Notes from Tuesday's visit. The customer supplies boxed flying toys to a large toy manufacturer, which reopens its terms every year. They want short bench work, few returns and nothing that ties them to a special charger.

They need a small radio-controlled quadcopter in a rolling cage. It has to fly, roll across floors and ceilings, and climb walls. Volume is 50,000 a year.

What they ask for:
- It fits the carton's cell: 260 mm wide, 235 mm high and 235 mm deep, ready to fly.
- Flying mass is at most 75 g.
- One charge lasts 0.11 h, about six and a half minutes, of mixed flying and rolling.
- Full throttle lifts at least one and a half times its own weight, or it won't pull out of a fall or climb briskly.
- It is used indoors, in dry and damp rooms, and runs into walls and furniture all day. Take a knock at 1 m/s from any side as normal use.
- The user can change the battery, a propeller or a broken piece of the cage by hand, without tools.
- The user can tell nose from tail across a dim room.

What it must work with:
- Their charging lead, for one 3.7 V lithium cell, with a keyed two-pole connector of 2.0 mm pitch. The battery plugs into the craft with the same connector.
- Their 2.4 GHz hand controller.

On our side: we are a plastics moulder with a hand-assembly bench. Our tools take three side slides at most. The bench can't solder inside a body, so any soldering has to be finished before parts go in.

The designer's answer:

**What has to fit inside the cage**

I start with the rotors, because they set both the flight time and the cage. Six and a half minutes from a cell light enough for a 75 g craft means little power per gram, so I want large, slow propellers. For the same thrust the ideal power goes as one over the diameter. A 50 mm propeller straight on a small motor needs 1.7 times the power of an 85 mm one, and seven minutes would become four. I take 85 mm, two blades, with the rotors 67.5 mm from the centre on a square. Neighbouring discs then clear each other by about 10 mm.

A spherical cage is the obvious shape. On the diagonal the blade tips reach 110 mm out and 20 mm up, 112 mm from the centre. A 235 mm sphere leaves 5.5 mm for its bars and the clearance together. A barrel turning about a cross axle only has to clear the fore-and-aft reach, 92.5 mm from the axle. So I choose a barrel of 210 mm, whose rods clear the tips by 9.3 mm.

Two separate side wheels would be lighter, but nothing would guard the front and rear. Seven rods close the barrel and tie the wheels together, so one bearing per hub is enough. The cage has no drive. The core pitches about the axle, and the forward part of the thrust rolls it.

Flat wheels lose too. The blades reach 90.5 mm sideways, so flat wheels would stand some 100 mm out on 200 mm rods, which bend three times as much as 137 mm ones. I dome the wheels: the rims stand 145 mm apart and the hubs reach out past the blades. Width over the hub caps is 233 mm.

**An axle that gives in a knock**

The core weighs about 54 g. At 1 m/s it carries 27 N·mm of energy, which the axle takes by bending between hub and core, a free length of 84 mm on each side. With a 2 mm carbon rod at 120 GPa, the two sides together give 0.9 N/mm. The core moves about 7.7 mm, inside the 9.3 mm of blade clearance, at 3.5 N a side. The stress is 3.5 × 84 / 0.76 = 387 MPa, which pultruded carbon stands. Steel would weigh 5.5 g against 1.1 g.

A hole for a screw would split the rod. I bond it into two ABS carriers instead, which stand in cradles of the frame and are screwed from below. A side knock enters at the hub cap, passes along the axle and ends on a cradle's inboard wall. If the craft stops within 1 mm, that is 36 N on average, about 3 MPa of shear round the wall's three edges.

Each hub holds a 2 × 5 × 2.5 ball bearing, pressed in by its outer ring. The inner ring slides on the ground axle, so neither fitting nor side knocks load the balls. A soft collar and a soft cap, both pushed on by hand, leave the wheel 0.2 mm of play each way.

The wheels are polypropylene, which bends without cracking. The rods are 1.3 mm carbon; in polypropylene they would be some eighty times softer. Nylon ends with split barbs snap through sockets in the rims. Carbon breaks into sharp splinters, so a heat-shrink sleeve 0.2 mm thick covers each rod between its ends, and the axle from each carrier to its collar.

**Four geared drives**

I estimate 18 g of thrust per rotor in hover, at 6,600 rpm and 2.0 mN·m. Full throttle gives 30 g at 8,500 rpm and 3.3 mN·m. A 7 × 16.5 mm coreless motor lasts at 0.55 mN·m, so it needs gearing. Twelve teeth into 52 at module 0.3 gives 4.33 on 9.6 mm centres. With 88% passed on, the lasting torque is 0.55 × 4.33 × 0.88 = 2.1 mN·m. At the 1.5 A limit, 0.88 mN·m becomes 3.36. That is 5% and 2% over the estimates, too little to call enough before thrust and torque are measured.

Speed is as tight. At 1.5 A and 0.81 ohm, on 3.7 V, the motor turns at 55,000 × (3.7 − 1.2) / 3.7, about 37,000 rpm, and full throttle asks for 36,800.

A 1.5 mm stainless shaft runs in two oil-filled bronze bushes, 22.6 mm apart between centres. The gear's hub carries the thrust into the lower bush. End float is 0.7 mm, because the nylon tower and propeller hub grow in damp air. The propeller grips only the last 2 mm of the shaft, so fingers can pull it off.

Arms moulded in one with the frame would be about thirty times softer than aluminium, and one break would scrap the core. I use 2.5 mm square aluminium tube with a 0.3 mm wall. Full thrust bends it at the frame with 0.3 N × 46.5 mm = 14 N·mm, or 8 MPa. The motor's two 0.6 mm wires run inside. A jaw on the battery holder clamps the root, and a set screw in the pod presses on the tube's closed wall without reaching the wires.

**Cell, board and wires**

A 450 mAh pouch cell lies low under the frame, so the core hangs upright. It slides in from the rear over two foam strips, which press it up and allow for swelling. A long leaf in the frame catches it. Four motors at their limit draw 6 A; the cell gives 25 × 0.45 = 11 A and the connector is rated at 9 A.

The board carries radio, gyro and motor switches, and floats in three silicone grommets to keep rotor vibration from the gyro. Power leads and antenna are soldered on before it goes in. Motors and lamps plug in. Nothing electrical crosses to the cage.

**Making and putting together**

At 50,000 a year every plastic piece of our own is injection moulded. The frame is a straight pull; canopy and pod need three slides each, which is our limit. Arms are sawn and anodised, shafts headed, bushes sintered and foam strips die cut. Rods, axle, sleeves, bearings, motors, cell, connectors and screws are bought.

Each drive is built aside on its arm. Its plug goes up through a window in the frame, and the arm is pressed into its channel. The battery holder follows and clamps all four. The axle is built aside in a jig, where its carriers are bonded and its sleeves shrunk on. It comes next, then board, plugs, and the canopy with its lamps. Collars, first wheel, sleeved rods and second wheel follow, each wheel with its cap, and the battery goes in last. With canopy and board off, two screws free the axle with its carriers.

**Against the hand-over note**

- Carton: met, 233 × 210 × 210 mm in 260 × 235 × 235 mm.
- Mass: to be weighed. I estimate 72 g without guards: 71 g for the pieces, and about 1 g for leads and the parts on the board. That leaves 3 g for four guards, less than 1 g each. If they come out heavier, the limit is missed unless the craft loses weight elsewhere.
- Flight time: to be tested, with guards and the final motors. Without guards, 0.45 Ah at an average of 3.6 A is 7.5 minutes, if nearly all the charge can be used. Power goes as the weight to the power of 1.5, so at 75 g the average is 3.8 A and the charge lasts 7.1 minutes, where 0.35 Ah would last 5.5. The time asked for then takes 3.8 × 0.11 = 0.42 Ah, which leaves 0.03 Ah for the guards' drag and for charge that can't be used. If that is too little, cell and bay must grow, and the craft must lose as much weight elsewhere.
- Lift: missed near the end of a charge. 120 g over 72 g is 1.7 with 3.7 V at the motors, but 1.5 times the weight needs about 3.4 V there, and a nearly empty cell gives less. The motors need a faster winding, chosen for that lift with guards on, at the cell's lowest voltage. It draws more current, so the 1.5 A limit has to be worked out again. Hover at 75 g takes 2.0 × 75 / 72 = 2.1 mN·m, all of the lasting torque, so the motors' heat is to be tested too.
- Knocks at 1 m/s: missed where a chair leg or another narrow edge strikes between the rims. It can lie on two rods close to a blade tip, and the core then moves 7.7 mm toward it, while the rods bend inward by an amount still to be worked out. Each propeller needs a guard, removable by hand, that keeps out such an edge and a child's fingers. Its weight and drag cost lift and flight time, still to be worked out. With 3 g of guards the core moves about 8 of the 9.3 mm to the rods, so guard and arm will take part of a knock from front or rear. Trials must show that the guard stays off the blade and the arm stays straight. Other knocks are to be tested: the axle's stress works out, but its ends slope by 1.5 × 7.7 / 84 = 0.14 rad, or 8°, which the hubs must follow or the balls carry. That load is to be worked out, and bearings, cradles, wheels, rods and rod ends need trials.
- Changes by hand: not shown yet. Catch, propellers, caps and rod ends are drawn to work without tools, the catch at 0.8 N and a propeller at 25 N. The forces are to be tested, and the fits eased if hands can't manage them.
- Damp rooms: to be tested. The rotors' end float takes 2% of growth in 31 mm of nylon, but nothing seals the board or the motors. The board needs a protective lacquer, and the motors a trial for rust.
- Nose and tail: two red lamps in the nose, and orange front propellers against black rear ones. To be tested in a dim room.
- Charging lead: to be tested. The battery's BT2.0 plug has two keyed poles at 2.0 mm, but so have other connectors that don't mate with it. If their lead is one of those, plug and jack must change to its make.
- Flying, rolling and climbing from their hand controller: to be tested. The firmware is specified but not written, including the current limit, the stop for a blocked rotor, and the start and stop by radio. The craft isn't released without them.
- Slides and soldering: met. No piece needs more than three slides. Power leads and antenna are soldered on before the board goes in; the lamps' wires are to be soldered on before the canopy takes them.
- Short bench work: not shown. Thirteen screws and fourteen bonded rod ends count against it, so the build has to be timed.
- Few returns: not shown until guards, firmware and drop tests are done.

I don't accept these weak spots as they stand. The rods stand 89 mm apart, so without guards fingers can reach the blades. A flat edge narrow enough to pass between the rims can lie on two rods and come within 1 mm of a tip. A 1 m fall on to a hard floor carries twenty times the energy of the knock I sized for, and may break the axle or a rod, leaving sharp splinters. The sleeves are there to hold these in. They end at the carriers and the rod ends, so drop tests must show that a break there leaves nothing sharp within reach. Otherwise the sleeves must lap over both. Unplugging the battery is the only off switch, and the hand passes the blades to reach it. So the firmware must start the rotors only on the hand controller's command, and stop them on command. When its signal is lost, it must let the craft sink before it stops them, or the craft would drop from the ceiling.

**Open points**

The model that follows is still without these:
- Propeller guards: they hold up its release.
- Faster motors: they hold it up too, since the brief asks for the lift.
- Protective lacquer on the board: damp rooms call for it.

design.py (build123d, millimetres) builds the pieces and their assembly, and ends with product, the parts list, where each made piece names the folder of its shop programs. Its other words: bodies: what moves as one, the first standing still; joins: how the copies of a body hold; joints: a tree, each at 0 in the pose drawn; couples: gears, screws, belts and cables; rolls: how it runs on the floor; cables: drawn only; order: each copy with the way it comes from, and how far; show: about six seconds of the product at work; along: threaded on before the wire is fixed; in_place: wound, tied or threaded where it sits; yearly: how many are made in a year; spec: the ratings, loads, sizes and flows of such a product; drives: what moves each axis; balances: it walks, flies, swims or balances; tolerances: datums, sizes and fits that matter, by piece. Part 1 of 2:

FILE: design.py
"""Quadcopter in a rolling cage: a core with four geared rotors hangs on the axle of a free barrel cage."""
import math

from build123d import *


# Fits. A knurl's ridges add twice their height to its press.
PRESS = 0.05
SOFT_PRESS = 0.15
KNURL_PRESS = 0.02
KNURL_H = 0.035
# Bands of the moulded bores that grip: on a knurled shaft, and in the pod, which swells off its bushes and motor.
BORE_BAND = [-0.04, 0.03]
SEAT_BAND = [-0.07, 0.02]
GLUE_GAP = 0.08
LEAD_IN = 0.3
DRAFT = 1

# Cage. A wheel's heights run outward from the middle of its rim.
CAGE_R = 105
RIM_X = 72.5
RIM_W = 3
WEB_T = 1.5
WEB_EDGE = 0.45
RODS = 7
ROD_R = 102.7
ROD_D = 1.3
RIB_W = 2.5
RIB_FOOT_R = 100.2
RIB_CROWN = (77, 26.3)
RING_R = 53
RING_W = 2.3
RING_Z = 39.4
SPOKE_W = 2
NODE_R = 3.5
DISC_R = 11.5
DISC_Z = 41
HUB_D = 7
HUB_IN = 32.5
HUB_OUT = 44
SOCKET_D = 4.2
SOCKET_L = 8
SOCKET_PLAY = 0.1
END_D = 2.8
END_NECK_D = 2.55
END_NOSE_D = 2.3
END_COLLAR_D = 3.9
END_COLLAR_L = 1.3
END_BARB = 0.5
END_BARB_W = 1.1
END_HEAD_L = 1.3
END_SLOT_W = 1.2
END_SLOT_MOUTH = 1.4
END_SLOT_L = 5.3
END_BORE_L = 6.05
END_FLOAT = 0.2
END_X = RIM_X - WEB_T / 2 - SOCKET_L
END_L = SOCKET_L + WEB_T + END_FLOAT + END_HEAD_L
ROD_L = 2 * (END_X - END_COLLAR_L + END_BORE_L)

# Heat-shrink sleeves hold in the splinters of broken carbon. Each stops just short of the pieces at its ends.
SHRINK_T = 0.2
SHRINK_GAP = 0.1
SHRINK_EDGE = 0.05

# Axle, ground to 2 e8. The hub's seat takes a miniature ball bearing MR52-2RS, 2 x 5 x 2.5, whose inner ring slides on the axle.
AXLE_D = 2
AXLE_UNDER = 0.02
AXLE_L = 229
AXLE_FLOAT = 0.2
BEARING_D = 5
BEARING_W = 2.5
BEARING_SPLIT_D = 3
HUB_SEAT_D = BEARING_D - 0.09
HUB_SEAT_BAND = [-0.05, 0.06]
HUB_MOUTH_D = 2.4
HUB_END_T = 1
HUB_RELIEF = (4.2, 0.3)
HUB_FACE = DISC_Z + WEB_T / 2
BEARING_X = RIM_X + HUB_IN + HUB_END_T + HUB_RELIEF[1]
COLLAR_D = 3.8
COLLAR_L = 2
COLLAR_X = RIM_X + HUB_IN - AXLE_FLOAT - COLLAR_L
HUB_CAP_STEM = (4.4, 5.2)
# Two carriers are bonded on the axle and screwed into the frame's cradles
CARRIER_W = 3.9
CARRIER_X = (14.5, 23.2)
CARRIER_POCKET = (3.6, 1.8)
CARRIER_PILOT_L = 3.6
AXLE_SCREW_X = 21.6

# Arms and rotors. Heights in the core run from the axle.
ROTOR_R = 67.5
ARM_W = 2.5
ARM_WALL = 0.3
ARM_Z = -3.6
ARM_ROOT_R = 13
ARM_CLAMP = 0.1  # squeeze between the frame's roof and the holder's jaw
ARM_SEAT = 17.5
ARM_L = ROTOR_R - ARM_SEAT - ARM_ROOT_R
# At both ends of an arm the wires turn round a plastic lip that covers the tube's edge
WIRE_LIP = 0.6
WIRE_GATE = ARM_W - 2 * ARM_WALL - 0.2
ARM_SCREW = 22.6
ARM_SCREW_L = 3
ARM_SCREW_BITE = 0.04
ARM_SCREW_GAP = 0.5
ARM_PILOT_D = 0.95
ARM_BOSS_D = 2.6
ARM_SCREW_Z = ARM_Z + ARM_W / 2 + ARM_SCREW_L - ARM_SCREW_BITE
ARM_BOSS_Z = ARM_SCREW_Z - ARM_SCREW_GAP
# Each corner: name, direction of the arm, hand (1 turns anticlockwise), direction of a blade.
CORNERS = [("front left", -45, -1, -118), ("front right", -135, 1, -47), ("rear right", 135, -1, -146), ("rear left", 45, 1, -44)]

# Raised dots under a propeller and under its corner of the holder show the hand
PIPS = {-1: 1, 1: 2}
PIP = (1, 0.3)
PIP_PITCH = 1.6

# Gearing
MODULE = 0.3
PINION_TEETH = 12
GEAR_TEETH = 52
SHIFT = 0.3
BACKLASH = 0.08
DEDENDUM = 1.4
RATIO = GEAR_TEETH / PINION_TEETH
CENTRES = MODULE * (PINION_TEETH + GEAR_TEETH) / 2
GEAR_Z = -17.6
GEAR_W = 1.8
GEAR_WEB_T = 0.9
GEAR_RIM_D = 12.8
GEAR_HUB_D = 3.6
GEAR_HUB_Z = (-18.6, -15.3)
PINION_Z = -18
PINION_W = 2.8
SHAFT_D = 1.5
SHAFT_TIP_D = 1.4
SHAFT_HEAD_D = 2.4
SHAFT_HEAD_H = 0.8
SHAFT_TIP_L = 2
SHAFT_TOP = 18.8
BUSH_D = 4
BUSH_L = 2
BUSH_BORE = 1.52
BUSH_RIDGES = 16
MOTOR_D = 7
MOTOR_L = 16.5
MOTOR_Z = -14.3
MOTOR_SHAFT_D = 1
MOTOR_SHAFT_L = 4

# Pod. Its x runs outward along the arm from the propeller shaft.
POD_WALL = 0.8
TOWER_D = 4.6
TOWER_BORE = 2.6
TOWER_Z = (-15.1, 9.5)
TOWER_HEAD_D = 6
TOWER_HEAD_H = 2.8
TUBE_D = MOTOR_D + 2 * POD_WALL
TUBE_TOP = 0.3
TUBE_HOLE_D = 5
MOTOR_RIB_W = 0.7
MOTOR_RIB_CRUSH = 0.048
VENT = (2.4, 7)
VENT_X = -CENTRES - 0.4
VENT_Z = -9.2
CHEEK = (4.6, 9.1)
GUARD_WALL = 1.15
GUARD_R = 9.55
GUARD_END_R = 5
GUARD_Z = (-17.2, -14.6)
FOOT_R = 9.85
FOOT_Z = -25.4
FOOT_BLEND = 3
FOOT_WINDOW_Z = (-23.3, -15.6)
FOOT_WINDOW_X = 3.6
FOOT_POST_W = 4.8
STRUT_T = 1.2
GUSSET_TOP = -4
SLEEVE_W = 4.1
SLEEVE_END = 25.5
SLEEVE_RIB = (0.8, 0.35)
WELL_W = 1.8
WELL_L = 3.4
PEG_D = 1.8
PEG_H = 0.7
PEG_Z = -2.6

# Motor cap. Its x runs from the motor's axis.
CAP_WALL = 0.7
CAP_W = 5.6
CAP_TOP = 8.3
CAP_HOLE_D = 1
CAP_HOLE_X = -4.5
CAP_BEAD = (0.8, 0.35)
LEG_W = 3
LEG_T = 0.85
EYE_D = 4
EYE_PLAY = 0.25
EYE_SLOT = (1.3, 3)
LEG_Y = TUBE_D / 2 + 0.1
MOTOR_TOP = MOTOR_Z + MOTOR_L
CAP_PROFILE = [(-8.9, ARM_Z + SLEEVE_W / 2), (-8.4, 1), (-3.6, CAP_TOP), (-0.2, CAP_TOP), (2.4, 5.6), (2.6, MOTOR_TOP + 1.6)]

# Propeller. Rows: radius, leading edge, trailing edge, droop of the trailing edge, thickness.
BLADE_TOP = 20
BLADE = [(0, 3.3, -3.3, 0, 1.5), (4, 3.7, -4.2, 1, 1.3), (12.5, 4.8, -10.8, 5.6, 0.9), (41.5, 4.4, -5.8, 3.6, 0.8), (42.5, 3.8, -5, 3.2, 0.8)]
PROP_HUB_D = 3.3
PROP_FLOAT = 0.5  # room over the tower, which grows in damp air
PROP_HUB_Z = TOWER_Z[1] + PROP_FLOAT
PROP_GUIDE_D = 1.56
PROP_PIP_R = 7

FRAME_R = 20
FRAME_RING = (1.4, 2)
FRAME_Z = -6.5
FRAME_T = 1
FRAME_PLATE = (30.6, 26.6)
FRAME_RIB = (1, 3)
ARM_SOCKET_W = 4.5
ARM_SOCKET_R = (11.5, 21)
PLUG_WINDOW_R = 8.8
CRADLE_T = 1
CRADLE_TOP = -1.6
CRADLE_END = 21.5
HOLDER_SCREWS = (27.4, 20)
BOSS_D = 3.4
BOSS_H = 4.5
PILOT_D = 1.1
CLEAR_D = 1.6
POSTS = [(0, -12.3), (12.3, 4.7), (-12.3, 4.7)]
NOTCHES = (-90, 0, 180)
POST_D = 4.6
POST_CORE_D = 2.3
# The cell's catch is the step in a long leaf, whose tab reaches out under the canopy's skirt
LEAF_W = 7
LEAF_SLIT = 1
LEAF_ROOT = -2
CATCH_H = 2.8
CATCH_T = 1.2
TAB_Y = (24.5, 31)
TAB_RISE = 3.3
RIB_X = LEAF_W / 2 + LEAF_SLIT + FRAME_RIB[0] / 2

# Board
BOARD_W = 28
BOARD_T = 0.8
BOARD_Z = 2.4
BOARD_TOP = BOARD_Z + BOARD_T
BOARD_CORNER_R = 17.5
POWER_PADS = [(-4.4, -9.4), (-4.4, -11.9)]
ANTENNA_PAD = (12.6, -4.6)
GROMMET_D = 5
GROMMET_WAIST_D = 3.8
GROMMET_BORE = 2.8
GROMMET_FLANGE = 1
GROMMET_SQUEEZE = 0.15
WASHER_D = 4
POST_Z = (BOARD_Z - GROMMET_FLANGE + GROMMET_SQUEEZE, BOARD_TOP + GROMMET_FLANGE - GROMMET_SQUEEZE)
# Molex Pico-EZmate, 1.2 mm pitch: the plug is pressed in from above, and its wires leave along x
PIN_PITCH = 1.2
HEADER = (4.5, 1.8, 1.4)
HEADER_WALL = 0.65
HEADER_FLOOR = 0.35
HOUSING_H = 1.2
HOUSING_KEY = (0.8, 0.35)
MOTOR_HEADER_R = 14.3
LAMP_HEADER_Y = 10.4

# Canopy. Rows: height, x of the side corners, x and y of the front corners.
CANOPY = [(-3.6, 25.7, 12.6, 24.3), (2, 25.3, 12.3, 23.8), (7.9, 20, 9.6, 19.8)]
DECK_RIB = (1, 0.35)
DECK_RIB_INSETS = (1.3, 3, 4.7)
DECK_RIB_GAP = 9
CROWN = (12.2, 12.6, 6.1, 12)
CANOPY_WALL = 0.95
CANOPY_CORNER = 1.4
FORK_R = (22.4, 25.1)
FORK_T = 1
FORK_Z = (-6.3, 1.2)
FORK_GAP = ARM_W + 0.2
HOOK_ANGLE = 17.5
HOOK_R = FRAME_R - FRAME_RING[0] - 0.05
HOOK_T = 1
HOOK_BARB = 0.6
HOOK_PLAY = 0.15
HOOK_Z = (-8.5, 7.2)
LAMP_X = 5.8
LAMP_Z = 5
LAMP_Y = -19.4
LAMP_D = 3
LAMP_HOLE_D = LAMP_D + 0.15

# Battery and holder. The bay takes a 102035 pouch cell with its protection board.
CELL = (20, 37, 10)
CELL_EDGES = (2.4, 1.6)
CELL_Y = -0.4
CELL_FLOAT = 0.4
CELL_Z = FRAME_Z - CELL[2]
CATCH_Y = CELL_Y + CELL[1] / 2
# Two foam strips press the cell up against the frame, and give when it swells
FOAM = (16, 3, 1.5)
FOAM_CORNER = 0.5
FOAM_SQUEEZE = 0.5
FOAM_Y = 11.2
BAY_Z = CELL_Z - FOAM[2] + FOAM_SQUEEZE
SILL = (1.4, 0.7)
HOLDER_T = 1.15
HOLDER_L = 25.6
HOLDER_PLAY = 0.4
HOLDER_DRAFT = 2
HOLDER_SLOT = (9.5, 12.1, 12.6)
HOLDER_WINDOWS = (16, 19)
HOLDER_BAR = 1.6
HOLDER_EYE_D = 7.2
EAR_D = 3.8
TONGUE_W = 10
LIP = (9, 3.4, 1.6)
JAW_R = (16.8, 19.6)
JAW_W = 2.2
# The connector pair has two 1 mm bullet contacts, and hangs on its leads.
PLUG = (5.4, 10, 3.2)
JACK = (6.6, 11, 4.4)
PLUG_IN = 4
PLUG_KEY = (1, 0.3)
PLUG_PITCH = 2
PLUG_AT = (-16, 13, -17.5)

# Wires
MOTOR_WIRE_D = 0.6
POWER_WIRE_D = 1.3
LAMP_WIRE_D = 0.6
ANTENNA_D = 0.5
ANCHOR = (3, 1.2)
POLES = ("red", "black")
MOTOR_WIRE_COLOURS = {-1: ("red", "blue"), 1: ("white", "black")}

MIN = (Align.CENTER, Align.CENTER, Align.MIN)
MAX = (Align.CENTER, Align.CENTER, Align.MAX)


def lean(length, degrees=DRAFT):
    return length * math.tan(math.radians(degrees))


def polar(radius, degrees):
    return radius * math.cos(math.radians(degrees)), radius * math.sin(math.radians(degrees))


def dome_line(offset):
    """The wheel's section from axis to rim, offset from the middle of its web."""
    knee = (RING_R + RING_W / 2 + NODE_R + 1, RING_Z - 1.4)
    slant = math.radians(38)
    with BuildLine(Plane.XZ, mode=Mode.PRIVATE) as line:
        Line((0, DISC_Z + offset), (DISC_R - 3, DISC_Z + offset))
        Spline((DISC_R - 3, DISC_Z + offset), (RING_R - 8, RING_Z + 0.7 + offset), (knee[0] + 0.3 * offset, knee[1] + offset),
               (RIB_CROWN[0] + offset * math.sin(slant), RIB_CROWN[1] + offset * math.cos(slant)),
               (RIB_FOOT_R - 5 + 0.8 * offset, 7.4 + 0.6 * offset), (RIB_FOOT_R + 0.6 * offset, offset), tangents=[(1, 0), polar(1, -58)])
        Line((RIB_FOOT_R + 0.6 * offset, offset), (CAGE_R, offset))
    return line.edges()


def wheel_windows(outer, middle, bar, inner_blend):
    """A round of openings between a radius and what stays in the middle, parted by bars and blended at every corner."""
    with BuildSketch(Plane.XY.offset(-WEB_T), mode=Mode.PRIVATE) as windows:
        Circle(outer)
        add(middle, mode=Mode.SUBTRACT)
        with PolarLocations(0, RODS):
            Rectangle(CAGE_R, bar, align=(Align.MIN, Align.CENTER), mode=Mode.SUBTRACT)
        inner = [v for v in windows.vertices() if math.hypot(v.X, v.Y) < outer - NODE_R and on_bar(v, bar)]
        fillet(inner, inner_blend)
        fillet([v for v in windows.vertices() if abs(math.hypot(v.X, v.Y) - outer) < 0.01 and on_bar(v, bar)], NODE_R)
    return windows.sketch


def on_bar(vertex, bar):
    return any(abs(abs(vertex.X * sin - vertex.Y * cos) - bar / 2) < 0.01 for cos, sin in (polar(1, k * 360 / RODS) for k in range(RODS)))


def make_wheel():
    closers = [Edge.make_line((r, 0, z - WEB_T / 2), (r, 0, z + WEB_T / 2)) for r, z in ((0, DISC_Z), (CAGE_R, 0))]
    section = Face(Wire([*dome_line(WEB_T / 2), *dome_line(-WEB_T / 2), *closers]))
    rib_windows = wheel_windows(CAGE_R - RIM_W, Circle(RING_R + RING_W / 2), RIB_W, NODE_R)
    spoke_windows = wheel_windows(RING_R - RING_W / 2, RegularPolygon(DISC_R, RODS), SPOKE_W, 1.5)
    with BuildPart() as wheel:
        revolve(section, Axis.Z)
        for windows in (rib_windows, spoke_windows):
            extrude(windows, DISC_Z + 2 * WEB_T, dir=(0, 0, 1), mode=Mode.SUBTRACT)
        flanks = {e for f in wheel.faces() if abs(f.normal_at().Z) < 0.001 for e in f.edges()}
        fillet([e for e in flanks if abs((e % 0.5).Z) < 0.999], WEB_EDGE)
        # Rod sockets, each with a funnel for the barb
        mouth = (END_D + SOCKET_PLAY) / 2
        with PolarLocations(ROD_R, RODS):
            Cone(SOCKET_D / 2 - lean(SOCKET_L, 0.6), SOCKET_D / 2, SOCKET_L + WEB_T / 2, align=MAX)
        with Locations((0, 0, END_X - RIM_X)):
            with PolarLocations(ROD_R, RODS):
                Cone(mouth, (END_NECK_D + SOCKET_PLAY) / 2, SOCKET_L + WEB_T, align=MIN, mode=Mode.SUBTRACT)
                Cone(mouth + LEAD_IN, mouth - LEAD_IN, 4 * LEAD_IN, align=MIN, mode=Mode.SUBTRACT)
        # Hub
        with BuildSketch(Plane.XZ):
            Polygon((0, HUB_IN), (HUB_D / 2 - 0.45, HUB_IN), (HUB_D / 2 - 0.15, HUB_IN + LEAD_IN), (HUB_D / 2, DISC_Z), (0, DISC_Z), align=None)
        revolve(axis=Axis.Z)
        add(hub_room(), mode=Mode.SUBTRACT)
    return wheel.part


def hub_room():
    """The bearing is pressed in by its outer ring, from the outer end down to a shoulder; the bore has no undercut."""
    mouth, relief, seat, floor, shoulder = HUB_MOUTH_D / 2, HUB_RELIEF[0] / 2, HUB_SEAT_D / 2, HUB_IN + HUB_END_T, BEARING_X - RIM_X
    with BuildPart(mode=Mode.PRIVATE) as room:
        with BuildSketch(Plane.XZ):
            Polygon((0, HUB_IN), (mouth + LEAD_IN, HUB_IN), (mouth, HUB_IN + LEAD_IN), (mouth, floor), (relief, floor), (relief, shoulder), (seat, shoulder), (seat, shoulder + BEARING_W),
                    (seat + 0.08, shoulder + BEARING_W + LEAD_IN), (seat + 0.13, HUB_FACE - LEAD_IN), (seat + 0.4, HUB_FACE), (seat + 0.4, HUB_OUT), (0, HUB_OUT), align=None)
        revolve(axis=Axis.Z)
    return room.part


def make_hub_cap():
    """Pushed on the axle's end with 25 N until it bottoms. It keeps the wheel on, and passes a side knock straight into the axle."""
    (stem, depth), bore, floor, head = HUB_CAP_STEM, (AXLE_D - AXLE_UNDER - SOFT_PRESS) / 2, AXLE_L / 2 - RIM_X, HUB_FACE + AXLE_FLOAT
    mouth = floor - depth
    with BuildPart() as cap:
        with BuildSketch(Plane.XZ) as section:
            Polygon((0, floor), (bore, floor), (bore, mouth + 2 * LEAD_IN), (bore + LEAD_IN, mouth), (stem / 2 - LEAD_IN, mouth), (stem / 2 - lean(depth), mouth + LEAD_IN), (stem / 2, head),
                    (HUB_D / 2, head), (HUB_D / 2 - 0.1, HUB_OUT), (0, HUB_OUT), align=None)
            fillet(section.vertices().sort_by_distance((HUB_D / 2, HUB_OUT))[0], 1)
        revolve(axis=Axis.Z)
    return cap.part


def make_rod_end():
    """Bonded on the rod. Its split barb springs through the wheel's socket, and lets go when pinched."""
    shank, r, neck, bore = END_D / 2, END_NECK_D / 2, END_L - END_HEAD_L, (ROD_D + GLUE_GAP) / 2
    with BuildPart() as end:
        with BuildSketch(Plane.XZ):
            Polygon((0, -END_COLLAR_L), (END_COLLAR_D / 2 - 0.7, -END_COLLAR_L), (END_COLLAR_D / 2, -END_COLLAR_L + 0.7), (END_COLLAR_D / 2, 0), (shank, 0),
                    (r, neck), (r + END_BARB, neck), (r + END_BARB, neck + 0.3), (END_NOSE_D / 2, END_L), (0, END_L), align=None)
        revolve(axis=Axis.Z)
        with BuildSketch(Plane.YZ):
            with Locations((0, END_L)):
                SlotOverall(2 * END_SLOT_L, END_SLOT_W, rotation=90)
            Polygon((-END_SLOT_W / 2, neck), (END_SLOT_W / 2, neck), (END_SLOT_MOUTH / 2, END_L), (-END_SLOT_MOUTH / 2, END_L), align=None)
        extrude(amount=END_D, both=True, mode=Mode.SUBTRACT)
        with Locations(*[(side * (END_BARB_W + r) / 2, 0, neck) for side in (1, -1)]):
            Box(r, END_COLLAR_D, END_HEAD_L, align=MIN, mode=Mode.SUBTRACT)
        with Locations((0, 0, -END_COLLAR_L)):
            Cylinder(bore, END_BORE_L, align=MIN, mode=Mode.SUBTRACT)
            Cone(bore + 0.12, bore, LEAD_IN, align=MIN, mode=Mode.SUBTRACT)
    return end.part


def carbon_rod(diameter, length):
    with BuildPart() as rod:
        Cylinder(diameter / 2, length)
        chamfer(rod.edges().filter_by(GeomType.CIRCLE), 0.15)
    return rod.part


def make_cage_rod():
    return carbon_rod(ROD_D, ROD_L)


def make_axle():
    return carbon_rod(AXLE_D - AXLE_UNDER, AXLE_L)


def sleeve(outer, bore, length, edge):
    with BuildPart() as ring:
        Cylinder(outer / 2, length, align=MIN)
        Cylinder(bore / 2, length, align=MIN, mode=Mode.SUBTRACT)
        chamfer(ring.edges().filter_by(GeomType.CIRCLE), edge)
    return ring.part


def make_bearing_outer():
    return sleeve(BEARING_D, BEARING_SPLIT_D + 0.06, BEARING_W, 0.08)


def make_bearing_inner():
    return sleeve(BEARING_SPLIT_D, AXLE_D, BEARING_W, 0.08)


def make_axle_collar():
    """Grips the axle inboard of the hub, and stops the hub's end face clear of the bearing."""
    return sleeve(COLLAR_D, AXLE_D - AXLE_UNDER - SOFT_PRESS, COLLAR_L, LEAD_IN)


def make_rod_sleeve():
    """Shrunk on a cage rod, between the collars of its ends."""
    return sleeve(ROD_D + 2 * SHRINK_T, ROD_D - PRESS, 2 * (END_X - END_COLLAR_L - SHRINK_GAP), SHRINK_EDGE)


def make_axle_sleeve():
    """Shrunk on the axle's free length, from carrier to collar."""
    ground = AXLE_D - AXLE_UNDER
    return sleeve(ground + 2 * SHRINK_T, ground - PRESS, COLLAR_X - CARRIER_X[1] - 2 * SHRINK_GAP, SHRINK_EDGE)


def carrier_bores():
    """The bore for the axle, in two halves that widen toward the carrier's ends."""
    middle, r, halves = sum(CARRIER_X) / 2, (AXLE_D - AXLE_UNDER + GLUE_GAP) / 2, []
    for end, way in zip(CARRIER_X, (-1, 1)):
        with BuildPart(mode=Mode.PRIVATE) as bore:
            with BuildSketch(Plane.XY):
                Polygon((middle, 0), (end, 0), (end, r + LEAD_IN), (end - way * LEAD_IN, r + lean(abs(end - middle), 0.6)), (middle, r), align=None)
            revolve(axis=Axis.X)
        halves.append(bore.part)
    return halves


def make_axle_carrier():
    """Bonded on the axle. Its foot stands in the frame's cradle and takes a screw from below, whose hole ends short of the axle."""
    (inner, outer), half, foot, bores = CARRIER_X, CARRIER_W / 2, FRAME_Z + FRAME_T, carrier_bores()
    sole = half - lean(-foot)
    with BuildPart() as carrier:
        with BuildSketch(Plane.YZ.offset(inner)):
            Circle(half)
            Polygon((-sole + LEAD_IN, foot), (sole - LEAD_IN, foot), (sole, foot + LEAD_IN), (half, 0), (-half, 0), (-sole, foot + LEAD_IN), align=None)
        extrude(amount=outer - inner)
        for bore in bores:
            add(bore, mode=Mode.SUBTRACT)
        with BuildSketch(Plane.XY.offset(foot)):
            with Locations((inner + 1.2 + CARRIER_POCKET[0] / 2, 0)):
                RectangleRounded(*CARRIER_POCKET, 0.4)
        extrude(amount=CARRIER_PILOT_L - 0.2, taper=DRAFT, mode=Mode.SUBTRACT)
        with Locations((AXLE_SCREW_X, 0, foot)):
            Cylinder(PILOT_D / 2, CARRIER_PILOT_L, align=MIN, mode=Mode.SUBTRACT)
    return carrier.part


def make_arm():
    """Plain square tube along x from its inner end; it fits either way round."""
    with BuildPart() as arm:
        with BuildSketch(Plane.YZ):
            Rectangle(ARM_W, ARM_W)
            Rectangle(ARM_W - 2 * ARM_WALL, ARM_W - 2 * ARM_WALL, mode=Mode.SUBTRACT)
        extrude(amount=ARM_L)
    return arm.part


def guard_outline(inset, z):
    """The pear that runs round gear and pinion."""
    big, small = GUARD_R - inset, GUARD_END_R - inset
    angle = math.degrees(math.acos((small - big) / CENTRES))
    (a, b), (c, d) = polar(big, angle), polar(small, angle)
    with BuildSketch(Plane.XY.offset(z), mode=Mode.PRIVATE) as pear:
        with BuildLine():
            ThreePointArc((a, -b), (big, 0), (a, b))
            Line((a, b), (c - CENTRES, d))
            ThreePointArc((c - CENTRES, d), (-small - CENTRES, 0), (c - CENTRES, -d))
            Line((c - CENTRES, -d), (a, -b))
        make_face()
    return pear.sketch


def pod_foot():
    """The guard ring, and the half skirt with two windows that the pod stands on."""
    low, high = GUARD_Z
    ring, room = guard_outline(0, low), guard_outline(GUARD_WALL, low)
    with BuildPart(mode=Mode.PRIVATE) as foot:
        with Locations((0, 0, FOOT_Z)):
            Cone(FOOT_R, GUARD_R, low - FOOT_Z, align=MIN)
            Cone(FOOT_R - GUARD_WALL, GUARD_R - GUARD_WALL, low - FOOT_Z, align=MIN, mode=Mode.SUBTRACT)
        with BuildSketch(Plane.XZ) as side:
            Polygon((0.8, FOOT_Z), (FOOT_R + 1, FOOT_Z), (FOOT_R + 1, low), (-FOOT_BLEND - 1, low), (-FOOT_BLEND - 1, low - 0.01), (0.2, low - 1.2), align=None)
            fillet(side.vertices().sort_by_distance((0.8, FOOT_Z))[0], 1.5)
            fillet(side.vertices().sort_by_distance((0.2, low - 1.2))[0], FOOT_BLEND)
        extrude(amount=FOOT_R + 1, both=True, mode=Mode.INTERSECT)
        extrude(ring, high - low)
        extrude(room, high - low, mode=Mode.SUBTRACT)
        for hand in (1, -1):
            add(foot_window(hand), mode=Mode.SUBTRACT)
    return foot.part


def foot_window(hand):
    low, high = FOOT_WINDOW_Z
    with BuildPart(mode=Mode.PRIVATE) as window:
        with BuildSketch(Plane.XZ) as seen_across:
            with Locations((FOOT_WINDOW_X, low)):
                Rectangle(FOOT_R, high - low, align=Align.MIN)
            fillet(seen_across.vertices().group_by(Axis.X)[0].sort_by(Axis.Y)[0], 1.6)
        extrude(amount=FOOT_R + 1, both=True)
        with BuildSketch(Plane.YZ) as seen_along:
            with Locations((hand * (FOOT_POST_W + FOOT_R) / 2, low)):
                Rectangle(FOOT_R, high - low + 1, align=(Align.CENTER, Align.MIN))
            fillet(seen_along.vertices().group_by(Axis.Y)[0].sort_by_distance((0, low))[0], 1.6)
        extrude(amount=2 * FOOT_R, mode=Mode.INTERSECT)
    return window.part


def gusset_section(y, top, thick):
    return Face(Wire.make_polygon([(-thick / 2, y, TOWER_Z[0]), (thick / 2, y, TOWER_Z[0]), (thick / 2, y, top), (-thick / 2, y, top)]))


def make_pod():
    (base, top), deck, motor = TOWER_Z, GUARD_Z[1], -CENTRES
    head, shank, roof = TOWER_HEAD_D / 2, TOWER_D / 2, ARM_Z + SLEEVE_W / 2
    foot = pod_foot()
    gussets = [[gusset_section(hand * y, z, t) for y, z, t in ((shank - 0.5, GUSSET_TOP + 2, 1.05), (4.6, -9.6, 0.95), (GUARD_R - 0.35, deck, 0.8))] for hand in (1, -1)]
    with BuildPart() as pod:
        add(foot)
        # Tower for the propeller shaft
        with BuildSketch(Plane.XZ):
            Polygon((0, base), (head, base), (head, base + 2.6), (shank, base + 5.5), (shank, top - TOWER_HEAD_H - 0.3), (head, top - TOWER_HEAD_H), (head, top), (0, top), align=None)
        revolve(axis=Axis.Z)
        # Motor tube, and the web between the two
        with Locations((motor, 0, base)):
            Cylinder(TUBE_D / 2, TUBE_TOP - base, align=MIN)
        with Locations((motor / 2, 0, base)):
            Box(CENTRES - shank, STRUT_T, GUSSET_TOP - base, align=MIN)
        # Flat cheeks round the motor's vents
        with Locations((VENT_X, 0, base)):
            Box(*CHEEK, PEG_Z - EYE_D / 2 - 0.2 - base, align=MIN)
        # Windowed strut and two gussets down to the guard
        with BuildSketch(Plane.XZ):
            Polygon((1, base), (GUARD_R - 0.2, base), (GUARD_R - 0.2, deck), (head - 0.2, top - TOWER_HEAD_H), (1, top - TOWER_HEAD_H), align=None)
            Polygon((3.6, -11.4), (6.8, -12.6), (4.3, -3.8), (3.6, -3.8), align=None, mode=Mode.SUBTRACT)
        extrude(amount=STRUT_T / 2, both=True)
        for sections in gussets:
            loft(sections, ruled=True)
        # Sleeve for the arm, with its ribs, knee and screw boss
        with Locations((-SLEEVE_END, 0, ARM_Z)):
            Box(SLEEVE_END + motor - 2, SLEEVE_W, SLEEVE_W, align=(Align.MIN, Align.CENTER, Align.CENTER))
        with BuildSketch(Plane.XZ):
            with Locations((-SLEEVE_END, ARM_Z)):
                for inset, mode in ((0, Mode.ADD), (SLEEVE_RIB[0], Mode.SUBTRACT)):
                    with Locations((inset, 0)):
                        Rectangle(SLEEVE_END + motor - 2 - inset, SLEEVE_W - 2 * inset, align=(Align.MIN, Align.CENTER), mode=mode)
            with Locations((-ARM_SEAT, ARM_Z)):
                Rectangle(SLEEVE_RIB[0], SLEEVE_W)
        extrude(amount=SLEEVE_W / 2 + SLEEVE_RIB[1], both=True)
        with BuildSketch(Plane.XZ):
            Polygon((-ARM_SCREW, roof - SLEEVE_W + 0.1), (motor - 5.2, -8), (motor - 4.6, deck), (motor - 4.6, base), (motor - 3, base), (motor - 3, roof - SLEEVE_W + 0.1), align=None)
        extrude(amount=STRUT_T / 2, both=True)
        with Locations((-ARM_SCREW, 0, ARM_Z)):
            Cylinder(ARM_BOSS_D / 2, ARM_BOSS_Z - ARM_Z, align=MIN)
        # Pegs for the cap's eyes
        with Locations(*[Location((motor, 0, PEG_Z), (90 * hand, 0, 0)) for hand in (1, -1)]):
            Cylinder(PEG_D / 2, LEG_Y + PEG_H, align=MIN)
        with BuildSketch(Plane.YZ.offset(motor)):
            for hand in (1, -1):
                Polygon((hand * (LEG_Y + 0.1), PEG_Z + PEG_D / 2), (hand * (LEG_Y + PEG_H), PEG_Z), (hand * (LEG_Y + PEG_H), PEG_Z + PEG_D / 2), align=None)
        extrude(amount=PEG_D, both=True, mode=Mode.SUBTRACT)
        for room in pod_rooms().values():
            add(room, mode=Mode.SUBTRACT)
        with BuildSketch(Plane.XZ):
            with Locations((VENT_X, VENT_Z)):
                SlotOverall(VENT[1], VENT[0], rotation=90)
        extrude(amount=TUBE_D, both=True, mode=Mode.SUBTRACT)
    return pod.part


def pod_rooms():
    """The pod's seats and passages, by the side from which each opens."""
    (base, top), seat, bore = TOWER_Z, (BUSH_D - KNURL_PRESS) / 2, (MOTOR_D - PRESS) / 2
    motor_axis, waist = Axis((-CENTRES, 0, 0), (0, 0, 1)), TOWER_BORE / 2
    with BuildPart(mode=Mode.PRIVATE) as above:
        with BuildSketch(Plane.XZ):
            Polygon((0, 0), (waist - 0.2, 0), (waist, top - BUSH_L), (seat, top - BUSH_L), (seat, top - LEAD_IN), (seat + 0.2, top), (0, top), align=None)
        revolve(axis=Axis.Z)
        with BuildSketch(Plane.XZ):
            with Locations((-CENTRES, 0)):
                Polygon((0, MOTOR_Z), (bore, MOTOR_Z), (bore, MOTOR_Z + 2.8), (bore + 0.1, MOTOR_Z + 3.1), (bore + 0.21, TUBE_TOP - LEAD_IN), (bore + 0.3, TUBE_TOP), (0, TUBE_TOP), align=None)
        revolve(axis=motor_axis)
        # A short land centres the motor; above it the tube stands clear, and four straight ribs grip
        with Locations((-CENTRES, 0, MOTOR_Z)):
            with PolarLocations(MOTOR_D / 2 - MOTOR_RIB_CRUSH + 0.2, 4, start_angle=45):
                Box(0.4, MOTOR_RIB_W, TUBE_TOP - MOTOR_Z - 1, align=MIN, mode=Mode.SUBTRACT)
        # The well that takes the wires down to the arm
        with BuildSketch(Plane.XY.offset(ARM_Z - ARM_W / 2 + ARM_WALL)):
            with Locations((WIRE_LIP - ARM_SEAT, 0)):
                Rectangle(WELL_L - WIRE_LIP, WELL_W, align=(Align.MIN, Align.CENTER))
        extrude(amount=top - ARM_Z + ARM_W, taper=-DRAFT)
        with Locations((-ARM_SCREW, 0, ARM_Z + ARM_W / 2 - PRESS)):
            Cylinder(ARM_PILOT_D / 2, ARM_BOSS_Z - ARM_Z - ARM_W / 2 + PRESS, align=MIN)
    with BuildPart(mode=Mode.PRIVATE) as below:
        with BuildSketch(Plane.XZ):
            Polygon((0, base), (seat + 0.2, base), (seat, base + LEAD_IN), (seat, base + BUSH_L), (waist, base + BUSH_L), (waist - 0.2, 0), (0, 0), align=None)
        revolve(axis=Axis.Z)
        with Locations((-CENTRES, 0, base)):
            Cylinder(TUBE_HOLE_D / 2, MOTOR_Z - base, align=MIN)
    return {"above": above.part, "below": below.part, "inboard": arm_bore(Plane((-SLEEVE_END, 0, ARM_Z), x_dir=(0, 1, 0), z_dir=(1, 0, 0)), SLEEVE_END - ARM_SEAT)}


def arm_bore(mouth, depth):
    """A press seat for the arm, from its mouth along the plane's normal, and the gate for the wires at its end."""
    rows = ((-0.2, ARM_W + 0.4), (0.4, ARM_W - PRESS), (depth, ARM_W - PRESS))
    with BuildPart(mode=Mode.PRIVATE) as bore:
        for along, width in rows:
            with BuildSketch(mouth.offset(along)):
                Rectangle(width, width)
        loft(ruled=True)
        with BuildSketch(mouth.offset(depth)):
            RectangleRounded(WIRE_GATE, WIRE_GATE, 0.3)
        extrude(amount=WIRE_LIP + 0.1)
    return bore.part


def cap_room():
    """The inside of the hood, open below and toward the tower."""
    (x0, z0), (x1, z1), (x2, z2), (x3, z3), (x4, z4), _ = CAP_PROFILE
    inside = [(x0 + 0.75, z0 - 1), (x1 + 0.7, z1 - 0.25), (x2 + 0.4, z2 - CAP_WALL), (x3 - 0.3, z3 - CAP_WALL), (x4 - 0.1, z4 - 0.9), (x4 + 1, z4 - 2), (x4 + 1, z0 - 1)]
    return drafted_prism(inside, CAP_W - 2 * CAP_WALL)


def yoke_room():
    half = [(LEG_Y + lean(6), PEG_Z - EYE_D), (LEG_Y - 0.03, MOTOR_TOP - 0.4), (LEG_Y - 0.4, MOTOR_TOP)]
    with BuildSketch(Plane.YZ, mode=Mode.PRIVATE) as room:
        Polygon(*half, *[(-y, z) for y, z in half[::-1]], align=None)
    return room.sketch


def drafted_prism(profile, width):
    """A side profile across y, that width at the motor's top and narrowing upward."""
    half = [(width / 2 - lean(z - MOTOR_TOP), z) for z in (-10, 10)]
    with BuildPart(mode=Mode.PRIVATE) as prism:
        with BuildSketch(Plane.XZ):
            Polygon(*profile, align=None)
        extrude(amount=width, both=True)
        with BuildSketch(Plane.YZ):
            Polygon(*half, *[(-y, z) for y, z in half[::-1]], align=None)
        extrude(amount=20, both=True, mode=Mode.INTERSECT)
    return prism.part


def cap_panel():
    """The room over the sunk panel on the hood's slope, open upward."""
    _, (x1, z1), (x2, z2), *_ = CAP_PROFILE
    x, z = x1 + (x2 - x1) * 0.1, z1 + (z2 - z1) * 0.1
    with BuildPart(mode=Mode.PRIVATE) as panel:
        with BuildSketch(Plane.XZ):
            Polygon((x, z), (x2, z2), (x2, z2 + 30), (x - 1, z2 + 30), (x - 1, z), align=None)
        extrude(amount=CAP_W / 2 - CAP_BEAD[0], both=True)
    return panel.part


def make_motor_cap():
    heel, panel = -TUBE_D / 2 + 0.3, cap_panel()
    beads = [(x - CAP_BEAD[1], z) for x, z in CAP_PROFILE[1:3]]
    hood = drafted_prism([CAP_PROFILE[0], *beads, *CAP_PROFILE[3:], (LEG_W / 2 - 0.2, MOTOR_TOP), (heel + 0.6, MOTOR_TOP), (heel - 0.1, TUBE_TOP + 0.2), (heel - 0.2, CAP_PROFILE[0][1])], CAP_W)
    room, between_legs, outer = cap_room(), yoke_room(), LEG_Y + LEG_T
    with BuildPart() as cap:
        # A yoke lies on the motor and reaches down both sides of the tube.
        with BuildSketch(Plane.YZ):
            half = [(outer + lean(6), PEG_Z - EYE_D), (outer, MOTOR_TOP + 0.3), (CAP_W / 2 - 0.4, MOTOR_TOP + 1.6)]
            Polygon(*half, *[(-y, z) for y, z in half[::-1]], align=None)
        extrude(amount=EYE_D, both=True)
        extrude(between_legs, EYE_D, both=True, mode=Mode.SUBTRACT)
        with BuildSketch(Plane.XZ):
            Polygon((-LEG_W / 2, PEG_Z), (LEG_W / 2, PEG_Z), (LEG_W / 2 - lean(8), CAP_TOP - 3), (-LEG_W / 2 + lean(8), CAP_TOP - 3), align=None)
            with Locations((0, PEG_Z)):
                Circle(EYE_D / 2)
                Circle(PEG_D / 2 + EYE_PLAY, mode=Mode.SUBTRACT)
            with Locations((0, PEG_Z + EYE_SLOT[1] / 2)):
                SlotOverall(*EYE_SLOT[::-1], rotation=90, mode=Mode.SUBTRACT)
        extrude(amount=2 * outer, both=True, mode=Mode.INTERSECT)
        add(hood)
        add(room, mode=Mode.SUBTRACT)
        add(panel, mode=Mode.SUBTRACT)
        with Locations((CAP_HOLE_X, 0, MOTOR_TOP)):
            Cylinder(CAP_HOLE_D / 2, CAP_TOP, align=MIN, mode=Mode.SUBTRACT)
    return cap.part


def gear_outline(teeth, shift, z):
    """Involute teeth of 20 degrees; the first stands on +x."""
    pitch, pressure = MODULE * teeth / 2, math.radians(20)
    base, root, tip = pitch * math.cos(pressure), pitch + MODULE * (shift - DEDENDUM), pitch + MODULE * (shift + 1)
    half = (MODULE * (math.pi / 2 + 2 * shift * math.tan(pressure)) - BACKLASH / 2) / (2 * pitch) + math.tan(pressure) - pressure

    def flank(radius, tooth, side):
        roll = math.acos(min(base / radius, 1))
        return (*polar(radius, 360 * tooth / teeth + side * math.degrees(half - math.tan(roll) + roll)), z)

    start, edges = max(root, base), []
    for k in range(teeth):
        edges += [Edge.make_three_point_arc(*(flank(r, k, side) for r in (start, (start + tip) / 2, tip))) for side in (-1, 1)]
        edges += [Edge.make_line(flank(tip, k, -1), flank(tip, k, 1)), Edge.make_line(flank(root, k, 1), flank(root, k + 1, -1))]
        if start > root:
            edges += [Edge.make_line(flank(root, k, side), flank(start, k, side)) for side in (-1, 1)]
    return Face(Wire(edges))


def make_gear():
    teeth, (low, high), bore = gear_outline(GEAR_TEETH, -SHIFT, GEAR_Z), GEAR_HUB_Z, (SHAFT_D - KNURL_PRESS) / 2
    with BuildPart() as gear:
        extrude(teeth, GEAR_W, dir=(0, 0, 1))
        with Locations((0, 0, GEAR_Z)):
            Cone(GEAR_RIM_D / 2, GEAR_RIM_D / 2 - 0.2, GEAR_W - GEAR_WEB_T, align=MIN, mode=Mode.SUBTRACT)
        with Locations((0, 0, low)):
            Cylinder(GEAR_HUB_D / 2, high - low, align=MIN)
            Cylinder(bore, high - low, align=MIN, mode=Mode.SUBTRACT)
            Cone(bore + 0.15, bore, LEAD_IN, align=MIN, mode=Mode.SUBTRACT)
    return gear.part


def make_pinion():
    teeth, bore = gear_outline(PINION_TEETH, SHIFT, 0), (MOTOR_SHAFT_D - KNURL_PRESS) / 2
    with BuildPart() as pinion:
        extrude(teeth, PINION_W, dir=(0, 0, 1))
        Cylinder(bore, PINION_W, align=MIN, mode=Mode.SUBTRACT)
        with Locations((0, 0, PINION_W)):
            Cone(bore, bore + 0.15, LEAD_IN, align=MAX, mode=Mode.SUBTRACT)
    return pinion.part


def make_propeller_shaft():
    """Knurled under the gear and under the propeller; the tip is thinner, so that its knurl passes the bushes."""
    with BuildPart() as shaft:
        with BuildSketch(Plane.XZ):
            Polygon(*shaft_profile(), align=None)
        revolve(axis=Axis.Z)
    return shaft.part


def shaft_profile():
    seat, r, head, tip = GEAR_HUB_Z[0], SHAFT_D / 2, SHAFT_HEAD_D / 2, SHAFT_TIP_D / 2
    return [(0, seat - SHAFT_HEAD_H), (head - 0.25, seat - SHAFT_HEAD_H), (head, seat - SHAFT_HEAD_H + 0.25), (head, seat), (r + 0.1, seat), (r, seat + 0.15),
            (r, SHAFT_TOP - SHAFT_TIP_L - 0.6), (tip, SHAFT_TOP - SHAFT_TIP_L - 0.4), (tip, SHAFT_TOP - LEAD_IN), (tip - 0.15, SHAFT_TOP), (0, SHAFT_TOP)]


def knurl(diameter, ridges, z=0):
    """The section of a straight knurl, whose ridges bite into plastic without stretching it."""
    with BuildSketch(Plane.XY.offset(z), mode=Mode.PRIVATE) as star:
        Polygon(*[polar(diameter / 2 + KNURL_H * (-1) ** k, k * 180 / ridges) for k in range(2 * ridges)], align=None)
    return star.sketch


def make_bush():
    """Each chamfer ends in a flat, so that the punches have no feather edge."""
    inner, outer, ridges = BUSH_BORE / 2, BUSH_D / 2, knurl(BUSH_D, BUSH_RIDGES)
    end = [(inner, 0.1), (inner + 0.15, 0.1), (inner + 0.25, 0), (outer - 0.3, 0), (outer - 0.2, 0.1), (outer + 0.1, 0.1)]
    with BuildPart() as bush:
        with BuildSketch(Plane.XZ):
            Polygon(*end, *[(r, BUSH_L - z) for r, z in end[::-1]], align=None)
        revolve(axis=Axis.Z)
        extrude(ridges, BUSH_L, mode=Mode.INTERSECT)
    return bush.part


def blade_rows(hand):
    """From tip to tip: x, then y and height of the upper face at each edge and between them, then the thickness."""
    rows = []
    for side, (r, lead, trail, droop, thick) in [(-1, row) for row in BLADE[:0:-1]] + [(1, row) for row in BLADE]:
        arch = [(lead, BLADE_TOP - 0.3), ((lead + trail) / 2, BLADE_TOP - 0.05 - 0.26 * droop), (trail, BLADE_TOP - 0.3 - droop)]
        rows.append((side * r, sorted((side * hand * y, z) for y, z in arch), thick))
    return rows


def blade_section(x, arch, thick):
    upper = [Vector(x, y, z) for y, z in arch]
    lower = [p - Vector(0, 0, thick * share) for p, share in zip(upper, (0.8, 1.1, 0.8))]
    return Face(Wire([Edge.make_three_point_arc(*upper), Edge.make_line(upper[2], lower[2]), Edge.make_three_point_arc(*lower[::-1]), Edge.make_line(lower[0], upper[0])]))


def pips(hand, height):
    """The dots of that hand in a row along x, hanging from z = 0."""
    with BuildPart(mode=Mode.PRIVATE) as dots:
        with GridLocations(PIP_PITCH, 0, PIPS[hand], 1):
            Cone(PIP[0] / 2 - lean(height, 10), PIP[0] / 2, height, align=MAX)
    return dots.part


def propeller(hand):
    """The hub slides on the shaft and grips only its knurled tip, so that fingers pull it off with 25 N."""
    sections, bore, guide, grip = [blade_section(*row) for row in blade_rows(hand)], (SHAFT_TIP_D - KNURL_PRESS) / 2, PROP_GUIDE_D / 2, SHAFT_TOP - SHAFT_TIP_L
    sunk = BLADE[1][4] / 2
    dots = pips(hand, sunk + PIP[1])
    with BuildPart() as prop:
        loft(sections, ruled=True)
        for side in (1, -1):
            underside = prop.part.find_intersection_points(Axis((side * PROP_PIP_R, 0, 0), (0, 0, 1)))[0][0]
            with Locations(underside + Vector(0, 0, sunk)):
                add(dots)
        with BuildSketch(Plane.XZ):
            Polygon((0, PROP_HUB_Z), (PROP_HUB_D / 2, PROP_HUB_Z), (PROP_HUB_D / 2 + lean(7), BLADE_TOP - 2.8), (PROP_HUB_D / 2 + 0.4, BLADE_TOP - 1), (0, BLADE_TOP - 1), align=None)
        revolve(axis=Axis.Z)
        with BuildSketch(Plane.XZ):
            Polygon((0, PROP_HUB_Z), (guide + 0.2, PROP_HUB_Z), (guide, PROP_HUB_Z + LEAD_IN), (guide, grip - LEAD_IN), (bore, grip), (bore, SHAFT_TOP), (0, SHAFT_TOP), align=None)
        revolve(axis=Axis.Z, mode=Mode.SUBTRACT)
    return prop.part


def make_propeller_ccw():
    return propeller(1)


def make_propeller_cw():
    return propeller(-1)


def make_motor():
    """The can stands on its front face; the shaft points down."""
    with BuildPart() as motor:
        Cylinder(MOTOR_D / 2, MOTOR_L, align=MIN)
        chamfer(motor.edges().group_by(Axis.Z)[0], 0.25)
        Cylinder(MOTOR_SHAFT_D / 2 + 0.02, MOTOR_L - 2, align=MIN, mode=Mode.SUBTRACT)
    return motor.part


def make_motor_shaft():
    ridges = knurl(MOTOR_SHAFT_D, 10, LEAD_IN - MOTOR_SHAFT_L)
    with BuildPart() as shaft:
        with Locations((0, 0, -MOTOR_SHAFT_L)):
            Cone(MOTOR_SHAFT_D / 2 - 0.12, MOTOR_SHAFT_D / 2 - 0.05, LEAD_IN, align=MIN)
        extrude(ridges, PINION_W)
        with Locations((0, 0, LEAD_IN - MOTOR_SHAFT_L + PINION_W)):
            Cylinder(MOTOR_SHAFT_D / 2, MOTOR_SHAFT_L - LEAD_IN - PINION_W + MOTOR_L - 2.05, align=MIN)
    return shaft.part


def arm_seats():
    """Four channels, open below: an arm is pressed up into each, and the holder's jaw clamps it against the roof."""
    half, length = (ARM_W - PRESS) / 2, ARM_SOCKET_R[1] + LEAD_IN - ARM_ROOT_R
    roof, draft = ARM_Z + (ARM_W - ARM_CLAMP) / 2, lean(half, 0.6)
    with BuildPart(mode=Mode.PRIVATE) as seat:
        for z, wall in ((FRAME_Z, half + LEAD_IN), (FRAME_Z + 0.5, half + 0.05), (ARM_Z - half, half + draft), (roof, half - draft)):
            with BuildSketch(Plane.XY.offset(z)):
                with Locations((ARM_ROOT_R + length, 0)):
                    Rectangle(length + lean(roof - z), 2 * wall, align=(Align.MAX, Align.CENTER))
        loft(ruled=True)
        # A window at the inner end passes the motor's plug on edge; its jambs stop the arm.
        for end, top in ((ARM_ROOT_R + LEAD_IN, ARM_Z + WIRE_GATE / 2), (ARM_ROOT_R - WIRE_LIP, ARM_Z + ARM_SOCKET_W / 2)):
            with BuildSketch(Plane.XY.offset(FRAME_Z)):
                with Locations((PLUG_WINDOW_R, 0)):
                    Rectangle(end - PLUG_WINDOW_R, WIRE_GATE, align=(Align.MIN, Align.CENTER))
            extrude(amount=top - FRAME_Z, taper=DRAFT)
    with BuildPart(mode=Mode.PRIVATE) as seats:
        with PolarLocations(0, 4, start_angle=45):
            add(seat.part)
    return seats.part


def leaf_underside():
    """From the root to the tip of the tab, as y and z."""
    low = FRAME_Z - CATCH_H
    return [(LEAF_ROOT, FRAME_Z), (CATCH_Y, FRAME_Z), (CATCH_Y + lean(CATCH_H, 0.6), low), (TAB_Y[0], low), (TAB_Y[1], low + TAB_RISE)]


def cell_catch():
    """The cell's nose rides under the tab and lifts the leaf. A thumb frees it with 0.8 N at 2.8 mm of lift; at 3.05 mm, a strain of 1%, the tab meets the skirt."""
    under = leaf_underside()
    back = CATCH_Y + CATCH_T
    over = [(TAB_Y[1], under[4][1] + FRAME_T), (TAB_Y[0], under[3][1] + FRAME_T), (back + lean(CATCH_H), under[2][1] + FRAME_T), (back, FRAME_Z + FRAME_T), (LEAF_ROOT, FRAME_Z + FRAME_T)]
    with BuildPart(mode=Mode.PRIVATE) as leaf:
        with BuildSketch(Plane.YZ) as side:
            Polygon(*under, *over, align=None)
            for corner, radius in ((under[2], 0.4), (over[2], 0.4), (over[3], 0.8), (under[3], 3), (over[1], 2)):
                fillet(side.vertices().sort_by_distance(corner)[0], radius)
        extrude(amount=LEAF_W / 2, both=True)
        with BuildSketch(Plane.XY):
            RectangleRounded(LEAF_W, 2 * TAB_Y[1], 2)
        extrude(amount=TAB_Y[1], both=True, mode=Mode.INTERSECT)
    return leaf.part

def axle_cradle():
    """A tray along x for one carrier. Its inboard wall, braced by two ribs, takes a side knock."""
    (inner, outer), half, floor = CARRIER_X, CARRIER_W / 2, FRAME_Z + FRAME_T
    wide, rise = half + CRADLE_T, CRADLE_TOP - FRAME_Z
    with BuildPart(mode=Mode.PRIVATE) as cradle:
        with BuildSketch(Plane.XZ):
            Polygon((RIB_X, FRAME_Z), (outer, FRAME_Z), (outer, floor), (CRADLE_END - 2, CRADLE_TOP), (inner - CRADLE_T, CRADLE_TOP), (RIB_X, floor + 1), align=None)
        extrude(amount=wide + 1, both=True)
        with BuildSketch(Plane.YZ):
            Polygon((-wide - lean(rise), FRAME_Z), (wide + lean(rise), FRAME_Z), (wide, CRADLE_TOP), (-wide, CRADLE_TOP), align=None)
        extrude(amount=outer, mode=Mode.INTERSECT)
        with Locations((AXLE_SCREW_X, 0, FRAME_Z)):
            Cylinder(CLEAR_D / 2, FRAME_T, align=MIN, mode=Mode.SUBTRACT)
    with BuildPart(mode=Mode.PRIVATE) as rooms:
        with BuildSketch(Plane.XY.offset(floor)):
            for start, end in ((inner, outer + 1), (RIB_X + FRAME_RIB[0] / 2, inner - CRADLE_T - 0.15)):
                with Locations((start, 0)):
                    Rectangle(end - start, CARRIER_W - 0.1, align=(Align.MIN, Align.CENTER))
        extrude(amount=rise, taper=-DRAFT)
    return cradle.part, rooms.part


def make_frame():
    rib, socket_top, (start, end) = FRAME_RIB[0] + 2 * lean(FRAME_RIB[1]), ARM_Z + ARM_SOCKET_W / 2, ARM_SOCKET_R
    (cradle, cradle_rooms), seats, leaf, (shoulder, top) = axle_cradle(), arm_seats(), cell_catch(), POST_Z
    with BuildPart() as frame:
        # Ring, plate, and ribs along the leaf's sides and across its root
        with BuildSketch(Plane.XY.offset(FRAME_Z)):
            Circle(FRAME_R)
            Circle(FRAME_R - FRAME_RING[0], mode=Mode.SUBTRACT)
        extrude(amount=FRAME_RING[1])
        with BuildSketch(Plane.XY.offset(FRAME_Z)):
            RectangleRounded(*FRAME_PLATE, 3.5)
        extrude(amount=FRAME_T)
        with BuildSketch(Plane.XY.offset(FRAME_Z)):
            with GridLocations(2 * RIB_X, 0, 2, 1):
                Rectangle(rib, 2 * FRAME_R)
            with Locations((0, LEAF_ROOT - FRAME_RIB[0])):
                Rectangle(2 * CARRIER_X[0] - 2 * CRADLE_T, rib)
            Circle(FRAME_R - 0.3, mode=Mode.INTERSECT)
        extrude(amount=FRAME_RIB[1], taper=DRAFT)
        with BuildSketch(Plane.XY.offset(FRAME_Z)):
            with Locations((0, LEAF_ROOT + LEAF_SLIT / 2)):
                Rectangle(2 * RIB_X - FRAME_RIB[0], 2 * FRAME_R, align=(Align.CENTER, Align.MIN))
                Rectangle(LEAF_W, LEAF_SLIT, mode=Mode.SUBTRACT)
                with GridLocations(LEAF_W + LEAF_SLIT, 0, 2, 1):
                    Circle(LEAF_SLIT / 2)
        extrude(amount=FRAME_RIB[1], mode=Mode.SUBTRACT)
        add(leaf)
        # Arm sockets and axle cradles
        with BuildSketch(Plane.XY.offset(FRAME_Z)):
            with PolarLocations((start + end) / 2, 4, start_angle=45):
                Rectangle(end - start + 0.18, ARM_SOCKET_W + 0.18)
        extrude(amount=socket_top - FRAME_Z, taper=DRAFT)
        with PolarLocations(0, 2):
            add(cradle)
            add(cradle_rooms, mode=Mode.SUBTRACT)
        # Posts for the board: the screw seats on the spigot that passes through the grommet.
        with Locations(*[(x, y, FRAME_Z) for x, y in POSTS]):
            Cone(POST_D / 2 + lean(shoulder - FRAME_Z), POST_D / 2, shoulder - FRAME_Z, align=MIN)
            Cone(GROMMET_BORE / 2 + lean(top - FRAME_Z), GROMMET_BORE / 2, top - FRAME_Z, align=MIN)
            Cylinder(ARM_PILOT_D / 2, top - FRAME_Z, align=MIN, mode=Mode.SUBTRACT)
            Cone(POST_CORE_D / 2 + lean(-FRAME_Z), POST_CORE_D / 2, -FRAME_Z, align=MIN, mode=Mode.SUBTRACT)
        # Bosses for the holder
        with Locations((0, 0, FRAME_Z)):
            with GridLocations(*HOLDER_SCREWS, 2, 2):
                Cone(BOSS_D / 2 + lean(BOSS_H), BOSS_D / 2, BOSS_H, align=MIN)
                Cylinder(PILOT_D / 2, BOSS_H - 0.9, align=MIN, mode=Mode.SUBTRACT)
        add(seats, mode=Mode.SUBTRACT)
    return frame.part


def hexagon(z, side, front_x, front_y, inset=0, corner=0):
    with BuildSketch(Plane.XY.offset(z), mode=Mode.PRIVATE) as plan:
        Polygon((side, 0), (front_x, front_y), (-front_x, front_y), (-side, 0), (-front_x, -front_y), (front_x, -front_y), align=None)
        if inset:
            offset(amount=-inset, kind=Kind.INTERSECTION)
        if corner:
            fillet(plan.vertices(), corner)
    return plan.sketch.face()


def canopy_room():
    """The hollow under the canopy, less the pads that seat the lamps."""
    skirt, crease, deck = CANOPY
    roof, wall = deck[0] - CANOPY_WALL, CANOPY_WALL
    share = (roof - crease[0]) / (deck[0] - crease[0])
    shell = [hexagon(*skirt, inset=wall), hexagon(crease[0] - 0.3, *crease[1:], inset=wall), hexagon(roof, *(a + (b - a) * share for a, b in zip(crease[1:], deck[1:])), inset=1.3 * wall)]
    crown = [hexagon(roof, *CROWN[1:], inset=wall - 0.15), hexagon(CROWN[0] - wall, *CROWN[1:], inset=wall)]
    with BuildPart(mode=Mode.PRIVATE) as room:
        for sections in (shell, crown):
            loft(sections, ruled=True)
        extrude(shell[0], skirt[0] - FORK_Z[0], dir=(0, 0, -1))
        with BuildSketch(Plane.XY.offset(LAMP_Z - 2.4)):
            with Locations((LAMP_X, LAMP_Y - 3), (-LAMP_X, LAMP_Y - 3)):
                Rectangle(LAMP_D + 1.8, 6 - lean(4.8))
        extrude(amount=4.8, taper=-DRAFT, mode=Mode.SUBTRACT)
    return room.part


def canopy_notches():
    half = AXLE_D / 2 + SHRINK_T + 0.2
    with BuildPart(mode=Mode.PRIVATE) as notches:
        with BuildSketch(Plane.YZ):
            Circle(half)
            Polygon((-half - 0.15, CANOPY[0][0]), (half + 0.15, CANOPY[0][0]), (half, 0), (-half, 0), align=None)
        extrude(amount=CANOPY[0][1] + 1, both=True)
        with Locations((0, 0, CANOPY[0][0])):
            with PolarLocations(FORK_R[1] - 2.1, 4, start_angle=45):
                Box(2.2, FORK_GAP, ARM_Z + ARM_W / 2 - CANOPY[0][0], align=MIN)
    return notches.part


def canopy_fork():
    """Two fingers on the skirt's outside straddle the arm along x."""
    gap, (low, high) = FORK_GAP / 2, FORK_Z
    with BuildPart(mode=Mode.PRIVATE) as fork:
        with BuildSketch(Plane.YZ.offset(FORK_R[0])):
            finger = [(gap + LEAD_IN, low), (gap + FORK_T - 0.1, low), (gap + FORK_T, CANOPY[0][0]), (gap + FORK_T - 0.08, high), (gap + 0.08, high), (gap, ARM_Z + ARM_W / 2), (gap, low + 0.8)]
            Polygon(*finger, align=None)
            mirror(about=Plane.YZ)
        extrude(amount=FORK_R[1] - FORK_R[0])
        with BuildSketch(Plane.XZ):
            Polygon((FORK_R[1], ARM_Z + 1.5), (FORK_R[1], high), (FORK_R[0] + 0.2, high), align=None)
        extrude(amount=ARM_W + FORK_T, both=True, mode=Mode.SUBTRACT)
    return fork.part


def canopy_hook():
    """Hangs from the roof and springs out under the frame's ring; a fingertip frees it from below."""
    back, tip, edge, under = HOOK_R - HOOK_T, HOOK_R + HOOK_BARB, CANOPY[0][0], FRAME_Z - HOOK_PLAY
    (low, high), half, draft = HOOK_Z, HOOK_T / 2, lean(HOOK_Z[1] - HOOK_Z[0], 0.6)
    with BuildPart(mode=Mode.PRIVATE) as hook:
        with BuildSketch(Plane.XZ):
            Polygon((back, low), (HOOK_R - 0.2, low), (tip, under - 0.5), (tip, under), (HOOK_R, under), (HOOK_R, edge), (tip, edge), (tip + 0.1, high - 1.6), (back - draft, high), align=None)
        extrude(amount=HOOK_T, both=True)
        with BuildSketch(Plane.YZ):
            Polygon((-half, low), (half, low), (half + draft, high), (-half - draft, high), align=None)
        extrude(amount=FRAME_R, mode=Mode.INTERSECT)
    return hook.part
